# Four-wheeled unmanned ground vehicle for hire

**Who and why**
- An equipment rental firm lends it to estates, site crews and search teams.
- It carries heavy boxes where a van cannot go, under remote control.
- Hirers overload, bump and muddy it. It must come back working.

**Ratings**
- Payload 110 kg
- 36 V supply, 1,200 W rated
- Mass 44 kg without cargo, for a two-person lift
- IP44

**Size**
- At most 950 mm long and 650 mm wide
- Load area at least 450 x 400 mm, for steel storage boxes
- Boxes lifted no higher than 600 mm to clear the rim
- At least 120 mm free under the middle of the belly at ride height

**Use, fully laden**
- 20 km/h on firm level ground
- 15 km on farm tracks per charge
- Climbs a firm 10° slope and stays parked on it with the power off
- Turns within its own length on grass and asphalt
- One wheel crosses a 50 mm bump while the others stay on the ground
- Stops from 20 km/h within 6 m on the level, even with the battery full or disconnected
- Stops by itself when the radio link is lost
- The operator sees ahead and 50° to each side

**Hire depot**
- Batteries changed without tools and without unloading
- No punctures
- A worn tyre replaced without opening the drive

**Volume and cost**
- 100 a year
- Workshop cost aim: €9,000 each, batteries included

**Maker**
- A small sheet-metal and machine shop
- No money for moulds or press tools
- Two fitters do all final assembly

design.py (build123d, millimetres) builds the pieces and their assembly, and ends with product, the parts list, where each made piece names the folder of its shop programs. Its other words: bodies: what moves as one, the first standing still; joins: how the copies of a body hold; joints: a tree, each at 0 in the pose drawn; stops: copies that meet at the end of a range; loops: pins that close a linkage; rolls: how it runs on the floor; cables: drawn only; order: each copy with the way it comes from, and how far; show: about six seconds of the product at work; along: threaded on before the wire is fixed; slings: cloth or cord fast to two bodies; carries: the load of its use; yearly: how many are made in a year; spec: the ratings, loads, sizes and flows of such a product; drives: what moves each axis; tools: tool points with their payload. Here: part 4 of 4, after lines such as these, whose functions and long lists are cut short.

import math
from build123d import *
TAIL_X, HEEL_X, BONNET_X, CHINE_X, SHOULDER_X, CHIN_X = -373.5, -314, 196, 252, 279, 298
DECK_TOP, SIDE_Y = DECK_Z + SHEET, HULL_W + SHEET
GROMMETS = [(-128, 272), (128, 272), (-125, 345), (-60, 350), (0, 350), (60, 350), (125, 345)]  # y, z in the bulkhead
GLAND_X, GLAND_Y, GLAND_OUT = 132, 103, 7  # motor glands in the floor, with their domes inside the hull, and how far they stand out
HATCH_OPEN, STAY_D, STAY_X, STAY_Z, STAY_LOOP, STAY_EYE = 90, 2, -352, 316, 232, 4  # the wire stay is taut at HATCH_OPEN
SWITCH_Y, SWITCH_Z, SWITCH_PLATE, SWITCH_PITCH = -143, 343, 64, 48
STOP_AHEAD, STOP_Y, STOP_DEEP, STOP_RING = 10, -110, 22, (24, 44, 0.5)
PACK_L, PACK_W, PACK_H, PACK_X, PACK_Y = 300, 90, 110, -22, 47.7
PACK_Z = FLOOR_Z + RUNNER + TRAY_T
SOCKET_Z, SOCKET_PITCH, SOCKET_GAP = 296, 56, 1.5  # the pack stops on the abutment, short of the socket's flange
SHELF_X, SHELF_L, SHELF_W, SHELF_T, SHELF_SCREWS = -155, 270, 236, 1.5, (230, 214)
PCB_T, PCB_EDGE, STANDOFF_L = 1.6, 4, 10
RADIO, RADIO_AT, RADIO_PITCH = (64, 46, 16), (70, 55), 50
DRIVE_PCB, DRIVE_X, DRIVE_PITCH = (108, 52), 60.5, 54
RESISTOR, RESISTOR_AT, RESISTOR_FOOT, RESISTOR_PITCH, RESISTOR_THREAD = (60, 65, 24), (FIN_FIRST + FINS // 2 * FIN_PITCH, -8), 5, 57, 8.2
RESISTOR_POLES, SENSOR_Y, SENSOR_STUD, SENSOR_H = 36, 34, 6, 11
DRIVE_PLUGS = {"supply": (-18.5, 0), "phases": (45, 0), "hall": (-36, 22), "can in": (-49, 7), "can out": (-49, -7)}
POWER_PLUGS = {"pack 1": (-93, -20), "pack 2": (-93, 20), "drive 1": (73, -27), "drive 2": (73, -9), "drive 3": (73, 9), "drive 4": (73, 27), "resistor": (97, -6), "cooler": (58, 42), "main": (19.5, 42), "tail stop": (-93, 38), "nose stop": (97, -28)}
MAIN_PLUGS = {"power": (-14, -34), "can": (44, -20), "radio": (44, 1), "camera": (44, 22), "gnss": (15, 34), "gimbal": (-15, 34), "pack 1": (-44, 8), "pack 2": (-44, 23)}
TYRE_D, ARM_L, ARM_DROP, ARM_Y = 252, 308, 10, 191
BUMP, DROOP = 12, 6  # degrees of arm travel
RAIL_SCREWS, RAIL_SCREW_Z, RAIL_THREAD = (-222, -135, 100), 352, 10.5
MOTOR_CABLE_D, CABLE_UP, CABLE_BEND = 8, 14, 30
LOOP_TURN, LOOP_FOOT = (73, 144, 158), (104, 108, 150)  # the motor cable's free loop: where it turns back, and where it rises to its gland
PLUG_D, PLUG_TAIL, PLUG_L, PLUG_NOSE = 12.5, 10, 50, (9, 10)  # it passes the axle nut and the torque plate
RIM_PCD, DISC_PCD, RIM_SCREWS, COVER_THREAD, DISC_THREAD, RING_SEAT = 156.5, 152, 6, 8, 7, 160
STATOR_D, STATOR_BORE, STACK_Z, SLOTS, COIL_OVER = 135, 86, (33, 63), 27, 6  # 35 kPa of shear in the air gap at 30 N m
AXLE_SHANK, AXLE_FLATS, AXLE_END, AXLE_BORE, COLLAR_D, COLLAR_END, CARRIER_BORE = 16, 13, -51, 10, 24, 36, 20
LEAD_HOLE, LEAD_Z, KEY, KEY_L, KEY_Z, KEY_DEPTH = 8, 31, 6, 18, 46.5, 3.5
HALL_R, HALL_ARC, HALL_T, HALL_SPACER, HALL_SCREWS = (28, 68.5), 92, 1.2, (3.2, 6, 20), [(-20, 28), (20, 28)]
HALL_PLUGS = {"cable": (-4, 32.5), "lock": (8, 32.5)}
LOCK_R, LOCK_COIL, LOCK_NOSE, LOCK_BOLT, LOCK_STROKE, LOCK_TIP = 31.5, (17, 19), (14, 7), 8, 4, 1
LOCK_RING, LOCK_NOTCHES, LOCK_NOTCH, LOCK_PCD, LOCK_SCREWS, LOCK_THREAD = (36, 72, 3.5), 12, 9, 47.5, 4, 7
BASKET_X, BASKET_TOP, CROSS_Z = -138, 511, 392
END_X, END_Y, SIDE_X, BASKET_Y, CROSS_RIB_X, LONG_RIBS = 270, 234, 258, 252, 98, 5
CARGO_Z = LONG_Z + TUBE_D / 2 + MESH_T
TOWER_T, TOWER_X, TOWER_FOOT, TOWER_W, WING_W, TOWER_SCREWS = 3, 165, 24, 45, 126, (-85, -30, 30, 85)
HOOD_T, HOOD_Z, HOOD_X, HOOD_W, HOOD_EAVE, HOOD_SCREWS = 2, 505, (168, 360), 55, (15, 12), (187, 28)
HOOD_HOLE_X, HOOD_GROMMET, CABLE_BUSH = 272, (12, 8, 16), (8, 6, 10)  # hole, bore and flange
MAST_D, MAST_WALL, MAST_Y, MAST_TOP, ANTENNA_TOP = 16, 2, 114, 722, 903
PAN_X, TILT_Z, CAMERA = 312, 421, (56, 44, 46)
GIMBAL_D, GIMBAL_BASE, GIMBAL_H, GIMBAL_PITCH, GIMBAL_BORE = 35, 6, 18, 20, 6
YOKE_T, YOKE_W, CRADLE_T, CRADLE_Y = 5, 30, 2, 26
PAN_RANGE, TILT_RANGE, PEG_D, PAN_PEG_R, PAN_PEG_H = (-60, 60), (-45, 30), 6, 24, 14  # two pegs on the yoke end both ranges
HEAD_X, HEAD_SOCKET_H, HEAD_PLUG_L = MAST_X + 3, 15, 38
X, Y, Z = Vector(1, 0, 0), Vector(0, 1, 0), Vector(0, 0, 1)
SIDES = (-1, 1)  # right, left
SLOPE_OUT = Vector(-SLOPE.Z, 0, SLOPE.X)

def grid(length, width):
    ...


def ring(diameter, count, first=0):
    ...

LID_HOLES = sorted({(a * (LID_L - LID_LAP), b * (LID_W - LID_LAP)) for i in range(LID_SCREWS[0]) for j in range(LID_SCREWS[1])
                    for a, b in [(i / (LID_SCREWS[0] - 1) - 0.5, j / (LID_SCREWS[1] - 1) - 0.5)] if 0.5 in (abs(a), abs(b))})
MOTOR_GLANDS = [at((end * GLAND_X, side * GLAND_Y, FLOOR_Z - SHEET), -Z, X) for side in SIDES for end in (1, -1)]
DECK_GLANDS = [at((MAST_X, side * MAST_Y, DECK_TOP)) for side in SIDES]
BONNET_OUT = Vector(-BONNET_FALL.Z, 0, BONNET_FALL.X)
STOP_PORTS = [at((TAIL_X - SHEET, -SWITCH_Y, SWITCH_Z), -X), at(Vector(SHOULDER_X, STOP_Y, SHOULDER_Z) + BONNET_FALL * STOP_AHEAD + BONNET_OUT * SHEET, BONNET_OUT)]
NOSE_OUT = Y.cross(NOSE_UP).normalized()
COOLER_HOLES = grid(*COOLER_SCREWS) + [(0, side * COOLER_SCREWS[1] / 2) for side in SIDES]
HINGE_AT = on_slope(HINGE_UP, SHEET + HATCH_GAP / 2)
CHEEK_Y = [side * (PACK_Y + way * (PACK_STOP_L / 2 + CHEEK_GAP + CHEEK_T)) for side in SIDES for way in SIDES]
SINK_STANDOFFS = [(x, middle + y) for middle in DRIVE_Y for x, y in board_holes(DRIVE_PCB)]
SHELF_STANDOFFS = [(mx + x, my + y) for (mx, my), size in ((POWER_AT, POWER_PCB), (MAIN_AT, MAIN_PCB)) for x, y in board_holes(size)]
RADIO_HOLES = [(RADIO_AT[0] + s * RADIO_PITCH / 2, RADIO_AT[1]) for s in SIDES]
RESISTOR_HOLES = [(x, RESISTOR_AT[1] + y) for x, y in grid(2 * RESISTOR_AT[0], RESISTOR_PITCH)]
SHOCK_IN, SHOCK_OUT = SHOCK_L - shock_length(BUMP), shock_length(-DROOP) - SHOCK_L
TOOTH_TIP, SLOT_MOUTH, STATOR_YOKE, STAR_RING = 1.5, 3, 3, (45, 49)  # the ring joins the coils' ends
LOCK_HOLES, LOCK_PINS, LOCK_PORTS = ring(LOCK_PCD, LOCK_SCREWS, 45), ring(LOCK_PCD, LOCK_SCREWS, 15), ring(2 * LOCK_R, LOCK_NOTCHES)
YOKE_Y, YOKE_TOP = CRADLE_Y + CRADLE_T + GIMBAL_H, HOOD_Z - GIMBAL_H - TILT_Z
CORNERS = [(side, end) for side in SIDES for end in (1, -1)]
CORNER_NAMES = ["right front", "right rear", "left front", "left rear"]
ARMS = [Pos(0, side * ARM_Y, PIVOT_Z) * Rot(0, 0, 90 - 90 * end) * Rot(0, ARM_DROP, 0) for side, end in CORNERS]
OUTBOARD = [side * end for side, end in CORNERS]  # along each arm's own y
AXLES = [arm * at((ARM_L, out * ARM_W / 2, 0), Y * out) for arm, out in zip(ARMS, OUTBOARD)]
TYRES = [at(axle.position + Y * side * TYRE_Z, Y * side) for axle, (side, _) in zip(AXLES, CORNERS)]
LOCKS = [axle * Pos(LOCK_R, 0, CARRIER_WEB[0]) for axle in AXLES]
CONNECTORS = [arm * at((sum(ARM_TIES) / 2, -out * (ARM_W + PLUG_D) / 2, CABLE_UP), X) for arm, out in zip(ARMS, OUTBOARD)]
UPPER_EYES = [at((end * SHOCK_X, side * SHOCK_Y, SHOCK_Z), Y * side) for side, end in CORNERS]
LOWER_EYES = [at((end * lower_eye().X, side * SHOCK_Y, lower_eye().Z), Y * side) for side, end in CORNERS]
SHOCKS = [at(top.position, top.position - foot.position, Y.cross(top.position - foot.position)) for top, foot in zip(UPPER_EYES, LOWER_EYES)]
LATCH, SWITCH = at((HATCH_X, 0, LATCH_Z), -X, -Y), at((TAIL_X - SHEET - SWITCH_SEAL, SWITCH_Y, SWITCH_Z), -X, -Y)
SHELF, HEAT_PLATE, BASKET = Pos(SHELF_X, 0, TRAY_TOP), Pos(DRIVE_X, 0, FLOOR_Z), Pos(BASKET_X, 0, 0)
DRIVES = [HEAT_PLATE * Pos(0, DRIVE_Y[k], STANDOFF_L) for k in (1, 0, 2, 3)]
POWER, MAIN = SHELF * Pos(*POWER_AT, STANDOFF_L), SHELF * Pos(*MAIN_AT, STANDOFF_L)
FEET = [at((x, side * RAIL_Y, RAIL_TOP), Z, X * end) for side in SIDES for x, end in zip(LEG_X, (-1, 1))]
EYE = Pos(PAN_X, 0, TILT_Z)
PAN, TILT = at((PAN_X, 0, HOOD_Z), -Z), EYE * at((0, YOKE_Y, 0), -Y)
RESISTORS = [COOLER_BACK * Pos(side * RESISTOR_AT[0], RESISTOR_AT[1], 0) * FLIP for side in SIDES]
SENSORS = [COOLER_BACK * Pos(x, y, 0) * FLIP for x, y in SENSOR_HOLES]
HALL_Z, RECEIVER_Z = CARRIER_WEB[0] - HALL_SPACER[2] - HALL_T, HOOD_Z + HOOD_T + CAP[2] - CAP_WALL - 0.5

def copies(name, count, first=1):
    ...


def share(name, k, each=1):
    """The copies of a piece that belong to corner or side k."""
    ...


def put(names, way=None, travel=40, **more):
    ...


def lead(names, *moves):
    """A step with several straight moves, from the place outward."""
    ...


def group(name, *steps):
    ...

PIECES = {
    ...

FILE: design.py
    **{name: {"bought": size, "finish": "zinc steel"} for size, names in {
        "ISO7380 M3x6": ["Drive screw", "Board screw", "Radio screw", "Pan screw", "Cradle screw", "Camera screw"], "ISO7380 M3x10": ["Yoke screw"], "ISO7380 M3x25": ["Hall screw"],
        "ISO7380 M4x6": ["Shelf screw"], "ISO7380 M4x8": ["Cam screw", "Plate screw"], "ISO7380 M4x10": ["Cover screw"], "ISO7380 M4x12": ["Socket screw", "Resistor screw"], "ISO7380 M4x16": ["Isolator screw"],
        "ISO7380 M5x8": ["Hood screw"], "ISO7380 M5x10": ["Rail screw", "Tower screw", "Lid screw"], "ISO7380 M5x12": ["Cooler screw"], "ISO10642 M3x8": ["Lock screw"], "ISO10642 M6x12": ["Pin screw"],
        "ISO4762 M6x35": ["Arm bolt"], "ISO4762 M8x50": ["Lower shock bolt"], "ISO4762 M8x60": ["Upper shock bolt"],
        "ISO4017 M6x30": ["Foot bolt"], "ISO4026 M3x4": ["Mast screw"], "TAPPING 2.9x9.5": ["Cap screw"],
        "ISO7040 M6": ["Arm nut", "Foot nut"], "ISO10511 M16": ["Pivot nut"],
        "ISO7089 M8": ["Shock washer"], "ISO7089 M6": ["Foot washer"], "CLINCH M4": ["Tray nut"], "CLINCH M5": ["Hood nut"],
        "STANDOFF M3x10": ["Plate standoff", "Shelf standoff", "Pan stop"]}.items() for name in names},
}
PIECES |= {"Nose nut": PIECES["Deck nut"], "Cooler spacer": PIECES["Lid spacer"]}

DECK_NUTS, NOSE_NUTS = copies("Deck nut", len(LID_HOLES) + len(TOWER_SCREWS)), copies("Nose nut", len(COOLER_HOLES))
SHELF_PADS, WALL_PADS, CHEEKS = copies("Pack pad", 4), copies("Pack pad", 2, 5), copies("Stop cheek", len(CHEEK_Y))
PORT_NUTS, BEARERS = [*copies("Deck gland nut", 3), "Head socket nut-1"], ["Rear bearer-1", "Bearer-1"]
LONG_TUBES = copies("End frame", 2) + copies("Long rib", LONG_RIBS)
BODIES = {"hull": ["Tub-1"]}
# Every screw without a locknut is set with medium threadlocker, but for those of the lid and those in plastics.
JOINS = [  # Welds are MIG or TIG seams and stitches, ground flush on the outside of the hull; the zinc is made good before the powder
    *[["Tub-1", other, "weld"] for other in ["Tail-1", "Nose-1", "Deck-1", "Bulkhead-1", "Keel-1", *copies("Tray runner", 2), *copies("Hanger", 2), *copies("Flank rib", 4), *copies("Doubler", 4)]],
    *[[doubler, nut, "weld"] for doubler, nut in zip(copies("Doubler", 4), copies("Shock nut", 4))], *[["Deck-1", nut, "weld"] for nut in PORT_NUTS],
    ["Deck-1", "Tail-1", "weld"], ["Deck-1", "Nose-1", "weld"],
    *[["Pack tray-1", other, "weld"] for other in ["Pack guide-1", "Pack abutment-1", *copies("Tray runner", 2)]],
    *[["Pivot tube-1", other, "weld"] for other in ["Keel-1", *copies("Hanger", 2)]],
    *[[f"Hanger web-{k}", other, "weld"] for k in (1, 2) for other in ("Pivot tube-1", f"Hanger-{k}", "Tub-1")],
    *[["Tail-1", half, "weld"] for half in copies("Hinge pin", 2)], *[["Hatch-1", half, "weld"] for half in copies("Hinge barrel", 2) + CHEEKS],
    ["Deck-1", "Stay lug-1", "weld"], ["Hatch-1", "Stay lug-2", "weld"],
    ["Tail-1", "Stop ring-1", "glue"], ["Deck-1", "Stop ring-2", "glue"],
    ["Stay lug-1", "Hatch stay-1", "tie"],  # a crimped eye runs through each of the two lugs
    *[["Tub-1", rail, "glue"] for rail in ("Right rail-1", "Left rail-1")],  # the screws hold them; a bed of sealant closes the holes of screws and shock bolts
    *[["Hatch-1", soft, "glue"] for soft in ["Hatch seal-1", *copies("Pack stop", 2)]],
    *[["Shelf-1", pad, "glue"] for pad in SHELF_PADS], *[["Pack tray-1", pad, "glue"] for pad in WALL_PADS], *[["Nose-1", nut, "press"] for nut in NOSE_NUTS],
    *[["Deck-1", nut, "press"] for nut in DECK_NUTS], *[["Pack tray-1", nut, "press"] for nut in copies("Tray nut", 4)], *[["Tower-1", nut, "press"] for nut in copies("Hood nut", 2)],  # nuts and standoffs are clinched
    *[["Heat plate-1", post, "press"] for post in copies("Plate standoff", len(SINK_STANDOFFS))],
    *[["Shelf-1", post, "press"] for post in copies("Shelf standoff", len(SHELF_STANDOFFS + RADIO_HOLES))],
    *[["Heat plate-1", pad, "glue"] for pad in copies("Thermal pad", 4)],
    *[["Bulkhead-1", grommet, "snap"] for grommet in copies("Grommet", len(GROMMETS))], ["Hood-1", "Hood grommet-1", "snap"],
    ["Hood-1", "Cable bush-1", "press"], ["Cradle-1", "Cable bush-2", "press"],
    *[["Hood-1", post, "press"] for post in copies("Pan stop", 2)],
    ["End frame-1", "End frame-2", "weld"], ["Side frame-1", "Side frame-2", "weld"],
    *[[frame, rib, "weld"] for frame in copies("End frame", 2) for rib in copies("Long rib", LONG_RIBS)],
    *[[frame, rib, "weld"] for frame in copies("Side frame", 2) for rib in copies("Cross rib", 2)],
    *[[tube, "Basket floor-1", "weld"] for tube in LONG_TUBES],
    ["End frame-1", "Cross rib-2", "weld"], ["End frame-2", "Cross rib-1", "weld"],
    *[[rib, cross, "weld"] for rib in copies("Long rib", LONG_RIBS) for cross in copies("Cross rib", 2)],
    *[[tube, rib, "weld"] for tube in BEARERS for rib in copies("Long rib", LONG_RIBS)],
    ["Rear bearer-1", "Cross rib-1", "weld"], ["Bearer-1", "Side frame-1", "weld"], ["Bearer-1", "Side frame-2", "weld"],
    *[[f"Basket leg-{k + 1}", other, "weld"] for k in range(4) for other in (f"Basket foot-{k + 1}", BEARERS[k % 2])],
    *[["Tower-1", socket, "weld"] for socket in copies("Mast socket", 2)],
    *[[f"Mast-{k}", f"Antenna jack-{k}", "glue"] for k in (1, 2)], ["Receiver cap-1", "Receiver-1", "glue"],
    *[[can, "Basket floor-1", "rests"] for can in copies("Ammunition can", 3) + copies("Tall can", 3)],
    *[["Cargo strap-1", frame, "tie"] for frame in copies("End frame", 2)],  # looped round the rails and drawn tight by its buckles
]
JOINTS, LOOPS, STOPS, MOTORS, CORNER_STEPS, PLUG_STEPS, CABLES = [], [], [], [], [], [], []

# Overturning sets its slopes, not the drives. With 110 kg at 90 mm over the basket's floor it tips backward at 25 degrees (22 as the rear squats) and sideways at 31; empty at 48 and 47.
# It is rated for 15 degrees laden, where the front wheels keep 210 N, and 30 empty, driving or parked. By its inertial sensor the main board holds slope and acceleration
# together under 0.32 g backward and sideways (0.6 once the operator has set it to empty), refuses to climb past the rating, and goes down slopes of over 5 degrees at 10 km/h at most.
for k, ((side, end), name) in enumerate(zip(CORNERS, CORNER_NAMES)):
    one = lambda piece: f"{piece}-{k + 1}"
    arm, wheel, lock, can, shaft = (f"{name} {part}" for part in ("arm", "wheel", "lock", "shock", "shock shaft"))
    inners, outers, bushes, ties, posts, post_screws = (share(piece, k, 2) for piece in ("Bearing inner ring", "Bearing outer ring", "Pivot bush", "Cable tie", "Hall spacer", "Hall screw"))
    pins = share("Lock pin", k, len(LOCK_PINS))
    air, solenoid, connector = [one("Shock body"), one("Shock shaft")], [one("Lock coil"), one("Lock bolt")], [one("Motor socket"), one("Motor plug")]
    out, along, across = Y * side, ARMS[k].x_axis.direction, ARMS[k].y_axis.direction
    BODIES[arm] = [*map(one, ["Knuckle", "Arm tube", "Axle block", "Torque plate", "Torque screw", "Axle nut", "Lower shock bolt", "Axle", "Key", "Cable seal", "Lead sleeve", "Axle spacer", "Stator carrier", "Stator", "Windings", "Hall board", "Lock coil"]),
                   *inners, *bushes, *ties, *posts, *post_screws, *connector, *share("Arm bolt", k, 2), *share("Arm nut", k, 2), one("Shock sleeve"), f"Shock washer-{k + 5}"]
    BODIES[wheel] = [*map(one, ["Rotor shell", "Magnet ring", "Lock ring", "Motor cover", "Cover seal", "Port seal", "Lip seal", "Tyre", "Rim ring", "Wheel disc"]), *outers, *pins,
                     *share("Lock screw", k, LOCK_SCREWS), *share("Cover screw", k, RIM_SCREWS), *share("Disc screw", k, RIM_SCREWS)]
    BODIES[lock], BODIES[can], BODIES[shaft] = [one("Lock bolt")], [one("Shock body"), one("Shock dial")], [one("Shock shaft")]
    JOINS += [[one("Stator"), one("Stator carrier"), "glue"], [one("Stator carrier"), one("Axle"), "glue"],  # the keys carry the stator's torque
              [one("Cable seal"), one("Axle"), "press"], [one("Lead sleeve"), one("Axle"), "press"],
              [one("Magnet ring"), one("Rotor shell"), "glue"], [one("Tyre"), one("Rotor shell"), "press"], [one("Lip seal"), one("Motor cover"), "press"], [one("Port seal"), one("Rotor shell"), "press"],
              [outers[0], one("Motor cover"), "press"], [outers[1], one("Rotor shell"), "press"], *[[bush, one("Knuckle"), "press"] for bush in bushes],
              *[[pin, one(piece), "press"] for pin in pins for piece in ("Lock ring", "Rotor shell")],
              *[[tie, other, "tie"] for tie, half in zip(ties, connector) for other in (one("Arm tube"), half)]]
    JOINTS += [{"name": arm, "type": "hinge", "on": "hull", "moves": arm, "at": list(ARMS[k].position), "axis": [0, -end, 0], "range": [-DROOP, BUMP], "holds_by": air},
               {"name": wheel, "type": "hinge", "on": arm, "moves": wheel, "at": list(TYRES[k].position), "axis": [0, 1, 0]},
               {"name": lock, "type": "slide", "on": arm, "moves": lock, "at": list(LOCKS[k].position), "axis": list(out), "range": [0, LOCK_STROKE]},
               {"name": can, "type": "hinge", "on": "hull", "moves": can, "at": list(UPPER_EYES[k].position), "axis": [0, 1, 0]},
               {"name": shaft, "type": "slide", "on": can, "moves": shaft, "at": list(LOWER_EYES[k].position), "axis": list(SHOCKS[k].z_axis.direction), "range": [-SHOCK_OUT, SHOCK_IN], "holds_by": air}]
    LOOPS += [{"between": [shaft, arm], "at": list(LOWER_EYES[k].position), "axis": [0, 1, 0]}]
    STOPS += [{"joint": arm, "at": angle, "between": air} for angle in (-DROOP, BUMP)] + [{"joint": lock, "at": stroke, "between": solenoid} for stroke in (0, LOCK_STROKE)]
    MOTORS += [{"joint": wheel, "by": [one("Stator"), one("Magnet ring")], "rated": 12, "peak": 30, "speed": 3280, "brake": True},  # 20 and 55 A; 547 rpm is 26 km/h
               {"joint": lock, "by": solenoid, "rated": 1.5, "peak": 3, "speed": 100}]  # the drive takes the wheel's torque off the bolt before it is drawn
    CORNER_STEPS += [
        group(f"{name} stator", put(one("Axle")), put([one("Key"), one("Lead sleeve")], AXLES[k].y_axis.direction, 10), put(one("Stator carrier"), out), put([one("Stator"), one("Windings")], out, 50),
              put(solenoid, -out, 105), put(posts, -out, 100), put(one("Hall board"), -out, 90), put(post_screws, -out, 100), put(one("Cable seal"), -out, 15)),
        group(f"{name} cover", put(one("Motor cover")), put([inners[0], outers[0]], out, 20), put(one("Lip seal"), -out, 15), put(one("Cover seal"), out, 10)),
        group(f"{name} motor", put(one("Rotor shell")), put([inners[1], outers[1]], -out, 60), put(one("Lock ring"), -out, 45), put(pins, -out, 50),
              put(share("Lock screw", k, LOCK_SCREWS), -out, 50), put(one("Magnet ring"), -out, 50),
              put(f"@{name} stator", -out, 60),  # a guided press holds the axle true against the magnets' pull
              put(f"@{name} cover", -out, 80), put(share("Cover screw", k, RIM_SCREWS), -out, 15), put(one("Axle spacer"), -out, 70),
              put(one("Tyre"), out, 70), put(one("Rim ring"), out, 15), put(one("Port seal"), out, 15), put(one("Wheel disc"), out, 10), put(share("Disc screw", k, RIM_SCREWS), out, 15)),
        group(f"{name} knuckle", put(one("Knuckle")), put(bushes[0], -across, 15), put(bushes[1], across, 15)),
        group(f"{name} swing arm", put(one("Arm tube")), put(f"@{name} knuckle", -along, 115), put(share("Arm bolt", k, 2), out), put(share("Arm nut", k, 2), -out, 15),
              put(one("Axle block"), along, 75), put(f"@{name} motor", out, 60), put(one("Torque plate"), -out, 30), put(one("Axle nut"), -out, 25), put(one("Torque screw"), -out, 30),
              put(one("Motor plug"), -out, 20), put(ties[1], in_place="tied")),
        group(f"{name} damper", put([*air, one("Shock dial")]), put([one("Upper shock sleeve"), one("Shock sleeve")], -out, 35)),
        *[group(f"{name} {eye.lower()} bolt", put(one(f"{eye} shock bolt")), put(f"Shock washer-{k + first}", -out, 65)) for eye, first in (("Upper", 1), ("Lower", 5))],
    ]
    PLUG_STEPS += [lead(one("Motor socket"), -along * (PLUG_NOSE[1] + 1), -out * 12, -Z * 90), put(ties[0], in_place="tied")]

BODIES |= {"hatch": ["Hatch-1", "Hatch seal-1", "Latch body-1", "Latch nut-1", "Stay lug-2", *copies("Pack stop", 2), *CHEEKS, *copies("Hinge barrel", 2)], "latch": ["Latch wing-1", "Latch cam-1", "Cam screw-1"],
           "isolator": ["Isolator knob-1"], "right pack": ["Battery pack-1"], "left pack": ["Battery pack-2"],
           "yoke": ["Gimbal rotor-1", "Yoke-1", "Gimbal stator-2", *copies("Yoke screw", 4)], "camera": ["Gimbal rotor-2", "Cradle-1", "Cable bush-2", "Camera-1", *copies("Cradle screw", 2), *copies("Camera screw", 2)]}
JOINTS += [
    {"name": "hatch", "type": "hinge", "on": "hull", "moves": "hatch", "at": list(HINGE_AT), "axis": [0, -1, 0], "range": [0, HATCH_OPEN], "after": {"latch": 90}, "holds_by": ["Latch cam-1", "Tail-1"]},
    {"name": "latch", "type": "hinge", "on": "hatch", "moves": "latch", "at": list(LATCH.position), "axis": [1, 0, 0], "range": [0, 90], "holds_by": ["Latch body-1", "Latch wing-1"]},
    {"name": "isolator", "type": "hinge", "on": "hull", "moves": "isolator", "at": list(SWITCH.position), "axis": [-1, 0, 0], "range": [0, 90], "holds_by": ["Isolator body-1", "Isolator knob-1"]},
    *[{"name": name, "type": "slide", "on": "hull", "moves": name, "at": [PACK_X, side * PACK_Y, PACK_Z], "axis": [-1, 0, 0], "range": [0, PACK_L + 60], "comes_out": True, "after": {"latch": 90, "hatch": HATCH_OPEN},
       "holds_by": [f"Pack stop-{k}", f"Battery pack-{k}"]} for k, name, side in zip((1, 2), ("right pack", "left pack"), SIDES)],
    {"name": "camera pan", "type": "hinge", "on": "hull", "moves": "yoke", "at": list(PAN.position - Z * GIMBAL_BASE), "axis": [0, 0, 1], "range": list(PAN_RANGE)},
    {"name": "camera tilt", "type": "hinge", "on": "yoke", "moves": "camera", "at": list(TILT.position - Y * GIMBAL_BASE), "axis": [0, -1, 0], "range": list(TILT_RANGE)},
]
STOPS += [{"joint": "camera pan", "at": angle, "between": ["Yoke-1", post]} for angle, post in zip(PAN_RANGE, copies("Pan stop", 2))]
STOPS += [{"joint": "camera tilt", "at": angle, "between": ["Cradle-1", "Yoke-1"]} for angle in TILT_RANGE]
STOPS += [{"joint": name, "at": 0, "between": [f"Battery pack-{k}", "Pack abutment-1"]} for k, name in ((1, "right pack"), (2, "left pack"))]
MOTORS += [{"joint": joint, "by": [f"Gimbal stator-{k}", f"Gimbal rotor-{k}"], "rated": 0.06, "peak": 0.12, "speed": 120} for k, joint in ((1, "camera pan"), (2, "camera tilt"))]


def way(body, place, *points):
    """Points of a cable, each with the direction in which it runs, from a piece's coordinates."""
    world = lambda p: (place * Pos(Vector(p))).position
    return [[body, list(world(p)), list((world(d) - place.position).normalized())] for p, d in points]


def fixed(*points):
    return way("hull", Location(), *points)

def plug(board, spot, direction, body="hull", high=8):
    return way(body, board, ((*spot, PCB_T + high), direction))


def cable(d, colour, *parts):
    CABLES.append({"d": d, "finish": f"{colour} rubber", "through": [point for part in parts for point in part]})


def through_grommet(k, direction, dy=0, dz=0):
    y, z = GROMMETS[k]
    return fixed(*[((x * direction, y + dy, z + dz), X * direction) for x in (-8, 8)])


# Rails: 36 V (30 to 42), 48 A peak from two packs or 35 A from one, each through one pole of the isolator and, on the power board, a 40 A fuse, a discharge switch and a charge switch;
#   12 V 3 A, behind a 3 A fuse, from the power board's converter, and 12 V for the brake's circuit alone from a second one; either pack or the turning motors feed both;
#   5 V and 3.3 V on the main board, and 12, 5 and 3.3 V on each drive board, from their own.
# Packs (2): thermistor, enable and data from each socket to the main board, which switches the fuller pack on, and both when they are within 0.5 V.
# Wheel motors (4): 55 A peak a phase, each from its drive board by 3 x 2.5 mm2 (PTFE) in an 8 mm cable with a connector on the arm. Seven thin leads in it serve the
#   Hall sensors, the windings' thermistor, by which the drive cuts its current back from 110 C on, and the lock's coil (12 V 0.35 A from the drive board).
# Drive boards (4): 36 V 12 A each, and 28 A back for a second in a stop, by 2 x 1.5 mm2 from a 20 A fuse on the power board; commands over CAN, on crystal clocks, from the main board, in a chain;
#   a 120 ohm plug in the last socket ends it
# Brake resistors (2, in parallel): 68 A or 3 kW, for seconds, by 2 x 4 mm2 from the power board's chopper, which works from 45 V on, when the packs are full or cut off.
#   The branch has a 40 A fuse and a second transistor in series, which the cooler's thermostat opens at 100 C; the main board reads the cooler's thermistor
#   and the chopper's state, and opens the pack switches if it is on under 43 V. One four-core cable serves both sensors.
#   A laden stop from 26 km/h warms the cooler by 5 K. It sheds 50 W standing and 85 W at walking pace at 80 C; from 70 C on the drives slow the rover,
#   and at 2 km/h on 12 degrees the windings take all of the descent, 37 W each.
# Stop: the operator's stop button and a lost link, by the radio's stop line, open both discharge switches without software, and so does the main board's watchdog.
#   The rover's own two stop buttons have their opening contacts in series in that line, on the power board.
#   The charge switches then stay shut, so the drives, which live on their motors' current, brake into the packs: laden from 26 km/h in 4.5 m, or 7 m down 12 degrees.
#   The isolator cuts both packs from everything; then, as with full packs, the resistors alone stop it in 6 m, or 12 m down 12 degrees, and the drives hold the bus under 47 V.
#   A drive that loses its supply, or its commands for 0.5 s, brakes to rest, and then its lock drops. While the wheel turns faster than 2 km/h
#   its Hall pulses hold the lock's coil on, without the controller.
# Radio: 12 V 1 A behind a 2 A fuse, a serial link, the stop line and the camera's Ethernet from the main board; two coaxial cables up the masts.
# Camera (12 V) and gimbal motors with their encoders (12 V): by electronic fuses, which hold a short outside to 0.5 and 0.9 A and then open; GNSS receiver (5 V): by its own converter and a 0.25 A fuse;
#   these and their signals go from the main board to a socket in the deck, and by a 6 mm cable up the tower,
#   which divides under the hood; the leads of camera and tilt motor pass the hollow shafts.
for k, ((side, end), name) in enumerate(zip(CORNERS, CORNER_NAMES)):
    arm, inner, drive = f"{name} arm", -OUTBOARD[k], DRIVES[k]
    phases_at = (drive * Pos(DRIVE_PLUGS["phases"])).position
    if end > 0:
        inside = fixed((((GLAND_X + phases_at.X) / 2, (side * GLAND_Y + phases_at.Y) / 2, 272), (phases_at.X - GLAND_X, phases_at.Y - side * GLAND_Y, 0)))
    else:
        inside = fixed(((CABLE_BEND - GLAND_X, side * GLAND_Y, 220 + CABLE_BEND), X), ((-50, side * 118, 266), (1, side * 0.3, 0.2))) + through_grommet(k // 2, 1)
        inside += fixed(((40, side * 112, 274), (1, -side, 0)), ((DRIVE_X + 10, drive.position.Y, 262), (1, 0, -0.3)))
    # From the tie the cable swings inboard behind the arm and up into the floor, in one open loop that bends on 30 mm or more from droop to bump
    slack = fixed(*[((end * x, side * y, z), (end * u, side * v, w)) for (x, y, z), (u, v, w) in ((LOOP_TURN, (0, -0.85, -0.5)), (LOOP_FOOT, (0.85, -0.35, 0.4)))])
    cable(MOTOR_CABLE_D, "black", way(arm, AXLES[k], ((0, 0, 18), -Z), ((0, 0, AXLE_END - 2), -Z)), way(arm, ARMS[k], ((ARM_L - 27, inner * 66, 4), -X)), way(arm, CONNECTORS[k], ((0, 0, PLUG_L), -Z)))
    cable(MOTOR_CABLE_D, "black", way(arm, CONNECTORS[k], ((0, 0, -PLUG_L), -Z)), slack,
          way("hull", MOTOR_GLANDS[k], ((0, 0, GLAND_OUT), -Z), ((0, 0, -25), -Z)), inside, plug(drive, DRIVE_PLUGS["phases"], -Z, high=28))
    cable(2.6, "grey", plug(drive, DRIVE_PLUGS["phases"], (-1, 0, 0.5), high=28), plug(drive, DRIVE_PLUGS["hall"], -Z, high=4))
    *phases, sensors = [(((a, b, 18), Z), ((a, 8, LEAD_Z - b), Y), ((a, 14, LEAD_Z - b), Y)) for a, b in grid(2.7, 2.7)]
    for colour, start, (x, y) in zip(("yellow", "green", "blue"), phases, (ring(sum(STAR_RING) - 1, 1, angle)[0] for angle in (174, 167, 160))):
        cable(2.6, colour, way(arm, AXLES[k], *start, ((0.8 * x, y + 2, STACK_Z[0] - 4.5), -X), ((x, y, STACK_Z[0] - 4), (-1, -0.3, 0))))
    cable(2.6, "grey", way(arm, AXLES[k], *sensors, ((*HALL_PLUGS["cable"], HALL_Z + HALL_T + 2), Y)))
    cable(1.6, "red", way(arm, AXLES[k], ((*HALL_PLUGS["lock"], HALL_Z + HALL_T + 2), -Y), ((LOCK_R - 9, 16, 28), (1, -0.5, 0)), ((LOCK_R, LOCK_COIL[0] / 2, 28), -Y)))
    for colour, shift in (("red", -2.5), ("black", 2.5)):
        px, py = POWER_PLUGS[f"drive {(1, 0, 2, 3)[k] + 1}"]
        cable(3, colour, plug(POWER, (px, py + shift), (1, 0, 1)), through_grommet(3 + k // 2, 1, 1.4 * shift, 3.5 * end), plug(drive, (DRIVE_PLUGS["supply"][0], shift), -Z))
for k, side in enumerate(SIDES):
    pole, tab = Vector(TAIL_X + 50, SWITCH_Y + 12 * side, SWITCH_Z), lambda dy: ((9, side * PACK_Y + dy, SOCKET_Z), X)
    spot, back = POWER_PLUGS[f"pack {k + 1}"], lambda dy: ((24, side * PACK_Y + dy - 20, SOCKET_Z + 22), (0, -1, 1))
    cable(4.8, "red", fixed(tab(-8), back(-8)), through_grommet(2, -1, 3.5 * side, -3.5), fixed((pole - Z * 10 + X * 60, -X), (pole - Z * 10, -X)))
    cable(4.8, "red", fixed((pole + Z * 10, X)), plug(POWER, (spot[0], spot[1] - 3.6), -Z))
    cable(4.8, "black", fixed(tab(8), back(8)), through_grommet(2, -1, 3.5 * side, 3.5), fixed(((-200, -112, 364 + 3 * side), -X)), plug(POWER, (spot[0], spot[1] + 3.6), -Z))
    cable(3, "grey", fixed(tab(0), ((26, side * PACK_Y + 20, SOCKET_Z + 20 + 4 * side), (0, 1, 0.5))), through_grommet(6, -1, 3 * side), fixed(((-200, 112 + 3 * side, 360), -X)), plug(MAIN, MAIN_PLUGS[f"pack {k + 1}"], -Z, high=4))
    gland = DECK_GLANDS[k].position
    cable(3.6, "black", way("hull", SHELF, ((RADIO_AT[0] + RADIO[0] / 2 + 8, RADIO_AT[1] + side * 12, SHELF_T + 6), X)), through_grommet(5, 1, 4 * side, -3),
          fixed((gland + Vector(-40, 0, -45), X), (gland - Z * 10, Z), (gland + Z * 40, Z), ((gland.X, gland.Y, MAST_TOP - 6), Z)))
for side, resistor in zip(SIDES, RESISTORS):
    (px, py), pole = POWER_PLUGS["resistor"], (side * RESISTOR_POLES / 2, 0, RESISTOR[2] + 6)
    cable(4, "white", plug(POWER, (px, py + 3.6 * side), (0.5, 1, 1), high=16), fixed(((-40, 7.3 * side, 356 + 3 * side), X)), through_grommet(4, 1, 7.3 * side), fixed(((200, 30 * side, 325), X)), way("hull", resistor, (pole, -Z)))
    cable(4, "white", way("hull", resistor, (pole, Y * side + Z)), way("hull", RESISTORS[side < 0], (pole, -Y * side - Z)))  # the two lie in parallel
SENSOR_FORK = ((240, 0, 342), X)
cable(3, "grey", plug(POWER, POWER_PLUGS["cooler"], (1, 0, 1), high=6), through_grommet(4, 1, 0, 7.5), fixed(SENSOR_FORK))
for sensor in SENSORS:
    cable(2.2, "grey", fixed(SENSOR_FORK), way("hull", sensor, ((0, 0, SENSOR_H), -Z)))
cable(4, "grey", plug(POWER, POWER_PLUGS["main"], Z), plug(MAIN, MAIN_PLUGS["power"], -Z))
cable(3, "grey", plug(POWER, POWER_PLUGS["tail stop"], Z, high=4), fixed(((-290, 40, 362), Y)), way("hull", STOP_PORTS[0], ((0, 0, -STOP_DEEP), Z)))
cable(3, "grey", plug(POWER, POWER_PLUGS["nose stop"], X, high=4), through_grommet(3, 1, -6.5), fixed(((100, -85, 312), X), ((245, STOP_Y, 300), X)), way("hull", STOP_PORTS[1], ((0, 0, -STOP_DEEP), Z)))
cable(3, "blue", plug(MAIN, MAIN_PLUGS["radio"], (1, 0, 1), high=4), way("hull", SHELF, ((RADIO_AT[0] - RADIO[0] / 2, RADIO_AT[1], SHELF_T + 8), X)))
cable(2.5, "green", plug(MAIN, MAIN_PLUGS["can"], (1, 0, 1), high=4), fixed(((-60, 20, 356), X)), through_grommet(5, 1, -4, 4), plug(DRIVES[3], DRIVE_PLUGS["can in"], -Z, high=4))
for first, second in ((3, 2), (2, 0), (0, 1)):
    cable(2.5, "green", plug(DRIVES[first], DRIVE_PLUGS["can out"], Z, high=4), plug(DRIVES[second], DRIVE_PLUGS["can in"], -Z, high=4))
LOOM = Vector(-110, 90, 362)  # where the head's cable divides to its three plugs
for socket in ("camera", "gnss", "gimbal"):
    cable(2.5, "grey", plug(MAIN, MAIN_PLUGS[socket], Z, high=4), fixed((LOOM, X)))
cable(5, "black", fixed((LOOM, X)), through_grommet(5, 1, 3, 3), fixed(((HEAD_X - 40, 0, 335), X), ((HEAD_X, 0, DECK_TOP - 8), Z)))
FORK, BRANCH = ((HOOD_HOLE_X - 24, 0, 486), X), ((8, 14, YOKE_TOP - 16), Y + X)  # where it divides under the hood, and on the yoke
cable(6, "black", fixed(((HEAD_X, 0, DECK_TOP + HEAD_SOCKET_H + HEAD_PLUG_L), Z), ((HEAD_X, 0, 460), Z), ((HEAD_X + 26, 0, 486), X), FORK))
cable(3, "black", fixed(FORK, ((HOOD_HOLE_X, -2.2, HOOD_Z - 3), Z), ((HOOD_HOLE_X, -2.2, RECEIVER_Z - 12), Z)))
cable(2, "black", fixed(FORK, ((PAN_X - GIMBAL_D / 2, 0, HOOD_Z - GIMBAL_BASE / 2), X)))
cable(4, "black", fixed(FORK, ((HOOD_HOLE_X, 1.6, HOOD_Z - 3), Z), ((HOOD_HOLE_X, 1.6, HOOD_Z + 3), Z), (((HOOD_HOLE_X + PAN_X) / 2, 0, RECEIVER_Z - 15), X), ((PAN_X, 0, HOOD_Z + 2), -Z)),
      way("yoke", EYE, ((0, 0, YOKE_TOP - YOKE_T), -Z), BRANCH))
cable(2, "black", way("yoke", EYE, BRANCH, ((12, 34, 36), Y - Z), ((9, YOKE_Y - GIMBAL_BASE / 2, 15), -Z)))
cable(3.5, "black", way("yoke", EYE, BRANCH, ((YOKE_W / 2 + 5, YOKE_Y, 30), Y - Z), ((10, YOKE_Y + 15, 6), -X - Z), ((0, YOKE_Y + YOKE_T, 0), -Y)), way("camera", EYE, ((0, CAMERA[1] / 2, 0), -Y)))

product = {
    "name": "AtlasROVER four-wheeled cargo rover",
    "yearly": 100,
    "pieces": PIECES,
    "bodies": BODIES,
    "joins": JOINS,
    "joints": JOINTS,
    "loops": LOOPS,
    "stops": STOPS,
    "slings": [["Hatch stay-1", "hull", "hatch"]],
    "drives": MOTORS,
    "tools": [{"on": "Basket floor-1", "at": [BASKET_X, 0, CARGO_Z], "payload_kg": 110}],
    "rolls": {"along": [1, 0, 0], "wheels": [[f"{name} wheel", f"Tyre-{k + 1}"] for k, name in enumerate(CORNER_NAMES)]},
    "carries": [{"on": ["Basket floor-1"], "newtons": 1080}],
    "cables": CABLES,
    "order": [
        group("battery bay", put("Pack tray-1"), put(["Pack guide-1", "Pack abutment-1"], Z, 130), put(copies("Tray runner", 2), -Z, 20), put(copies("Tray nut", 4), -Z, 30)),
        group("deck", put("Deck-1"), put(DECK_NUTS, -Z, 10), put(PORT_NUTS, -Z, 10), put("Stay lug-1", -Z, 10)),
        group("nose", put("Nose-1"), put(NOSE_NUTS, -NOSE_OUT, 10)),
        group("pivot frame", put("Pivot tube-1"), put("Hanger-1", -Y, 50), put("Hanger-2", Y, 50), put(copies("Hanger web", 2), Z, 70)),
        group("hatch", put("Hatch-1"), put(["Stay lug-2", *CHEEKS], X, 10), *[put([f"Hinge pin-{k}", f"Hinge barrel-{k}"], -SLOPE_OUT, 20) for k in (1, 2)]),
        put("Tub-1"), put(copies("Flank rib", 2), -X, 340), put("@battery bay", Z, 200), put("Bulkhead-1", X, 310), put(copies("Flank rib", 2, 3), X, 260),
        *[lead(share(piece, k, 2), -Y * side * 30, Z * 80) for k, side in enumerate(SIDES) for piece in ("Doubler", "Shock nut")],
        put("Keel-1", -Z, 10), put("@pivot frame", -Z, 100), put("Tail-1", -X, 70), put("@nose", X, 130), put("@deck", Z), put("@hatch", SLOPE_OUT - X, 40),
        lead(copies("Grommet", len(GROMMETS))[:2], X * 15, Z * 130), lead(copies("Grommet", len(GROMMETS))[2:], X * 15, Z * 60),
        put("Hatch seal-1", in_place="opened"),  # a strip that is stuck on with the hatch let down
        lead(copies("Pack stop", 2), X * 10 + Z * 10, X * 40, Z * 180),
        lead("Isolator body-1", X * 2, Y * 100, -Z * 10, -Y * (SWITCH_Y + 100), X * 48, Z * 110), put("Isolator gasket-1", -X, 10), put(["Isolator plate-1", "Isolator knob-1"], -X, 20), put(copies("Isolator screw", 4), -X, 45),
        put(["Latch body-1", "Latch wing-1"], -X, 25), lead("Latch nut-1", X * 70, Z * 70), lead("Latch cam-1", X * 8, -Z * 15, X * 62, Z * 85), lead("Cam screw-1", X * 70, Z * 70),
        put("Hatch stay-1", in_place="tied"),  # its eyes are crimped through the lugs
        *[step for k, (side, rail) in enumerate(zip(SIDES, ("Right rail-1", "Left rail-1"))) for step in (
            put(rail, Y * side, 20), lead(share("Rail screw", k, len(RAIL_SCREWS)), -Y * side * 55, Z * 80),
            lead(share("Motor gland", k, 2), Z * 8.5, Y * side * 4, Z * 30, (-40, side * 10, 0), Z * 160), put(share("Motor gland nut", k, 2), -Z, 20))],
        put([*copies("Deck gland", 2), "Vent-1", "Head socket-1"], Z, 15), *[lead(pad, -Y * side * 10, Z * 170) for pad, side in zip(WALL_PADS, SIDES)],
        put("Stop ring-1", -X, 10), put("Stop button-1", -X, 35), lead("Stop nut-1", X * 70, -Y * 20, Z * 110),
        put("Stop ring-2", BONNET_OUT, 10), put("Stop button-2", BONNET_OUT, 35), lead("Stop nut-2", -BONNET_OUT * 25, -Z * 38, Y * 80, NOSE_OUT * 120),  # by the cooler's window
        group("cooler", put("Brake cooler-1"), put([*copies("Brake resistor", 2), "Cooler thermostat-1", "Cooler thermistor-1"], -NOSE_OUT, 15), put(copies("Resistor screw", len(RESISTOR_HOLES)), -NOSE_OUT, 35)),
        put("Cooler gasket-1", NOSE_OUT, 10), put(copies("Cooler spacer", len(COOLER_HOLES)), NOSE_OUT, 10), put("@cooler", NOSE_OUT, 50), put(copies("Cooler screw", len(COOLER_HOLES)), NOSE_OUT, 35),
        group("drives", put("Heat plate-1"), put(copies("Plate standoff", len(SINK_STANDOFFS)), -Z, 15), put(copies("Thermal pad", 4), Z, 15), put(copies("Drive board", 4), Z, 15), put(copies("Drive screw", len(SINK_STANDOFFS)), Z, 30)),
        put("@drives", Z, 200), put(copies("Bonded seal", 4), -Z, 5), put(copies("Plate screw", 4), -Z, 10),
        lead(copies("Pack socket", 2), -X * 20, Z * 110), lead(copies("Socket screw", 4), X * 15, Z * 110),
        *CORNER_STEPS,
        *[step for k, (side, hand) in enumerate(zip(SIDES, ("right", "left"))) for step in (
            put(share("Pivot pin", k), Y * side, 70), put(share("Pin screw", k), -Z, 40),
            group(f"{hand} arms", put(f"@{hand} front swing arm"), put(f"@{hand} rear swing arm", -X, 50)),
            put(f"@{hand} arms", Y * side, 90), put(share("Pivot washer", k), Y * side, 30), put(share("Pivot nut", k), Y * side, 30),
            *[put(f"@{hand} {end} {part}", Y * side, 65) for end in ("front", "rear") for part in ("damper", "upper bolt", "lower bolt")])],
        *PLUG_STEPS,
        group("electronics", put("Shelf-1"), put(copies("Shelf standoff", len(SHELF_STANDOFFS + RADIO_HOLES)), -Z, 15), put(["Power board-1", "Main board-1", "Radio-1"], Z, 20),
              put(copies("Board screw", len(SHELF_STANDOFFS)) + copies("Radio screw", 2), Z, 30), put(SHELF_PADS, -Z, 10)),
        put("@electronics", Z, 70), put(copies("Shelf screw", 4), Z, 15),
        group("gimbal", put("Yoke-1"), put(["Gimbal stator-1", "Gimbal rotor-1"], Z, 20), put(["Yoke screw-1", "Yoke screw-3"], -Z, 15), put(["Gimbal stator-2", "Gimbal rotor-2"], -Y, 20),
              put(["Yoke screw-2", "Yoke screw-4"], Y, 15), put("Cradle-1", -Y, 30), put([*copies("Cradle screw", 2), "Cable bush-2"], -Y, 10), put("Camera-1", X, 60), put(copies("Camera screw", 2), -X, 10)),
        group("receiver", put("Receiver cap-1"), put("Receiver-1", -Z, 35)),
        group("camera head", put("Hood-1"), put(copies("Pan stop", 2), Z, 15), put(["Hood grommet-1", "Cable bush-1"], Z, 10), put("@gimbal", -Z, 30), put(copies("Pan screw", 2), Z, 10), put("@receiver", Z, 20), put(copies("Cap screw", 4), -Z, 15)),
        group("tower", put("Tower-1"), put(copies("Mast socket", 2), X, 20), put(copies("Hood nut", 2), -Z, 5)),
        put("@tower", Z, 40), put(copies("Tower screw", 4), Z, 15), put("@camera head", X + Z, 40), put(copies("Hood screw", 2), Z, 15), lead("Head plug-1", Z * 10, Y * 40, X * 20, Y * 120),
        put(copies("Mast", 2), Z, 45), put(copies("Mast screw", 2), X, 10), put(copies("Antenna jack", 2), Z, 20), put(copies("Antenna", 2), Z, 15),
        put("Lid gasket-1", Z, 10), put(copies("Lid spacer", len(LID_HOLES)), Z, 10), put("Lid-1", Z, 10), put(copies("Lid screw", len(LID_HOLES)), Z, 15),
        group("basket ends", put("End frame-1"), put("End frame-2", -X, 20), put(copies("Long rib", LONG_RIBS), -Z, 20)),
        group("basket sides", put("Side frame-1"), put("Side frame-2", -Y, 20), put(copies("Cross rib", 2), -Z, 20)),
        group("basket", put("@basket sides"), put("@basket ends", Z, 140), put(BEARERS, -Z, 20), put("Basket floor-1", Z, 120), put(copies("Basket leg", 4), -Z, 20), put(copies("Basket foot", 4), -Z, 20)),
        put("@basket", Z, 60),
        *[step for k, place in enumerate(FEET) for out in [Y * SIDES[k // 2] * 100] for step in (
            group(f"foot bolt {k + 1}", put(f"Foot bolt-{k + 1}"), put(f"Foot washer-{k + 1}", -Z, 35)),
            lead(f"@foot bolt {k + 1}", Z * 30.5, place.x_axis.direction * 30, -Z * 20, out), lead(f"Foot nut-{k + 1}", -Z * 15, out))],
        put(copies("Battery pack", 2), -X, PACK_L + 110, aside={part: [-40, 0, -190] for part in BODIES["hatch"] + BODIES["latch"]}),  # the hatch is let down on its hinges
        put(copies("Ammunition can", 3) + copies("Tall can", 3), Z, 130), put("Cargo strap-1", in_place="tied"),
    ],
    "show": [
        {"move": {"roll": 700, "camera pan": 50}, "seconds": 2},
        {"move": {"right front arm": BUMP, "left rear arm": BUMP, "camera pan": -50, "camera tilt": -35}, "seconds": 1},
        {"move": {"right front arm": 0, "left rear arm": 0, "left front arm": BUMP, "right rear arm": BUMP, "camera tilt": 20}, "seconds": 1},
        {"move": {"left front arm": 0, "right rear arm": 0, "roll": 0, "camera pan": 0, "camera tilt": 0}, "seconds": 2},
        {"move": {f"{name} lock": LOCK_STROKE for name in CORNER_NAMES}, "seconds": 0.3},
    ],
    "spec": {"grams": 44000, "volts": 36, "watts": 1200, "ip": 44},
}
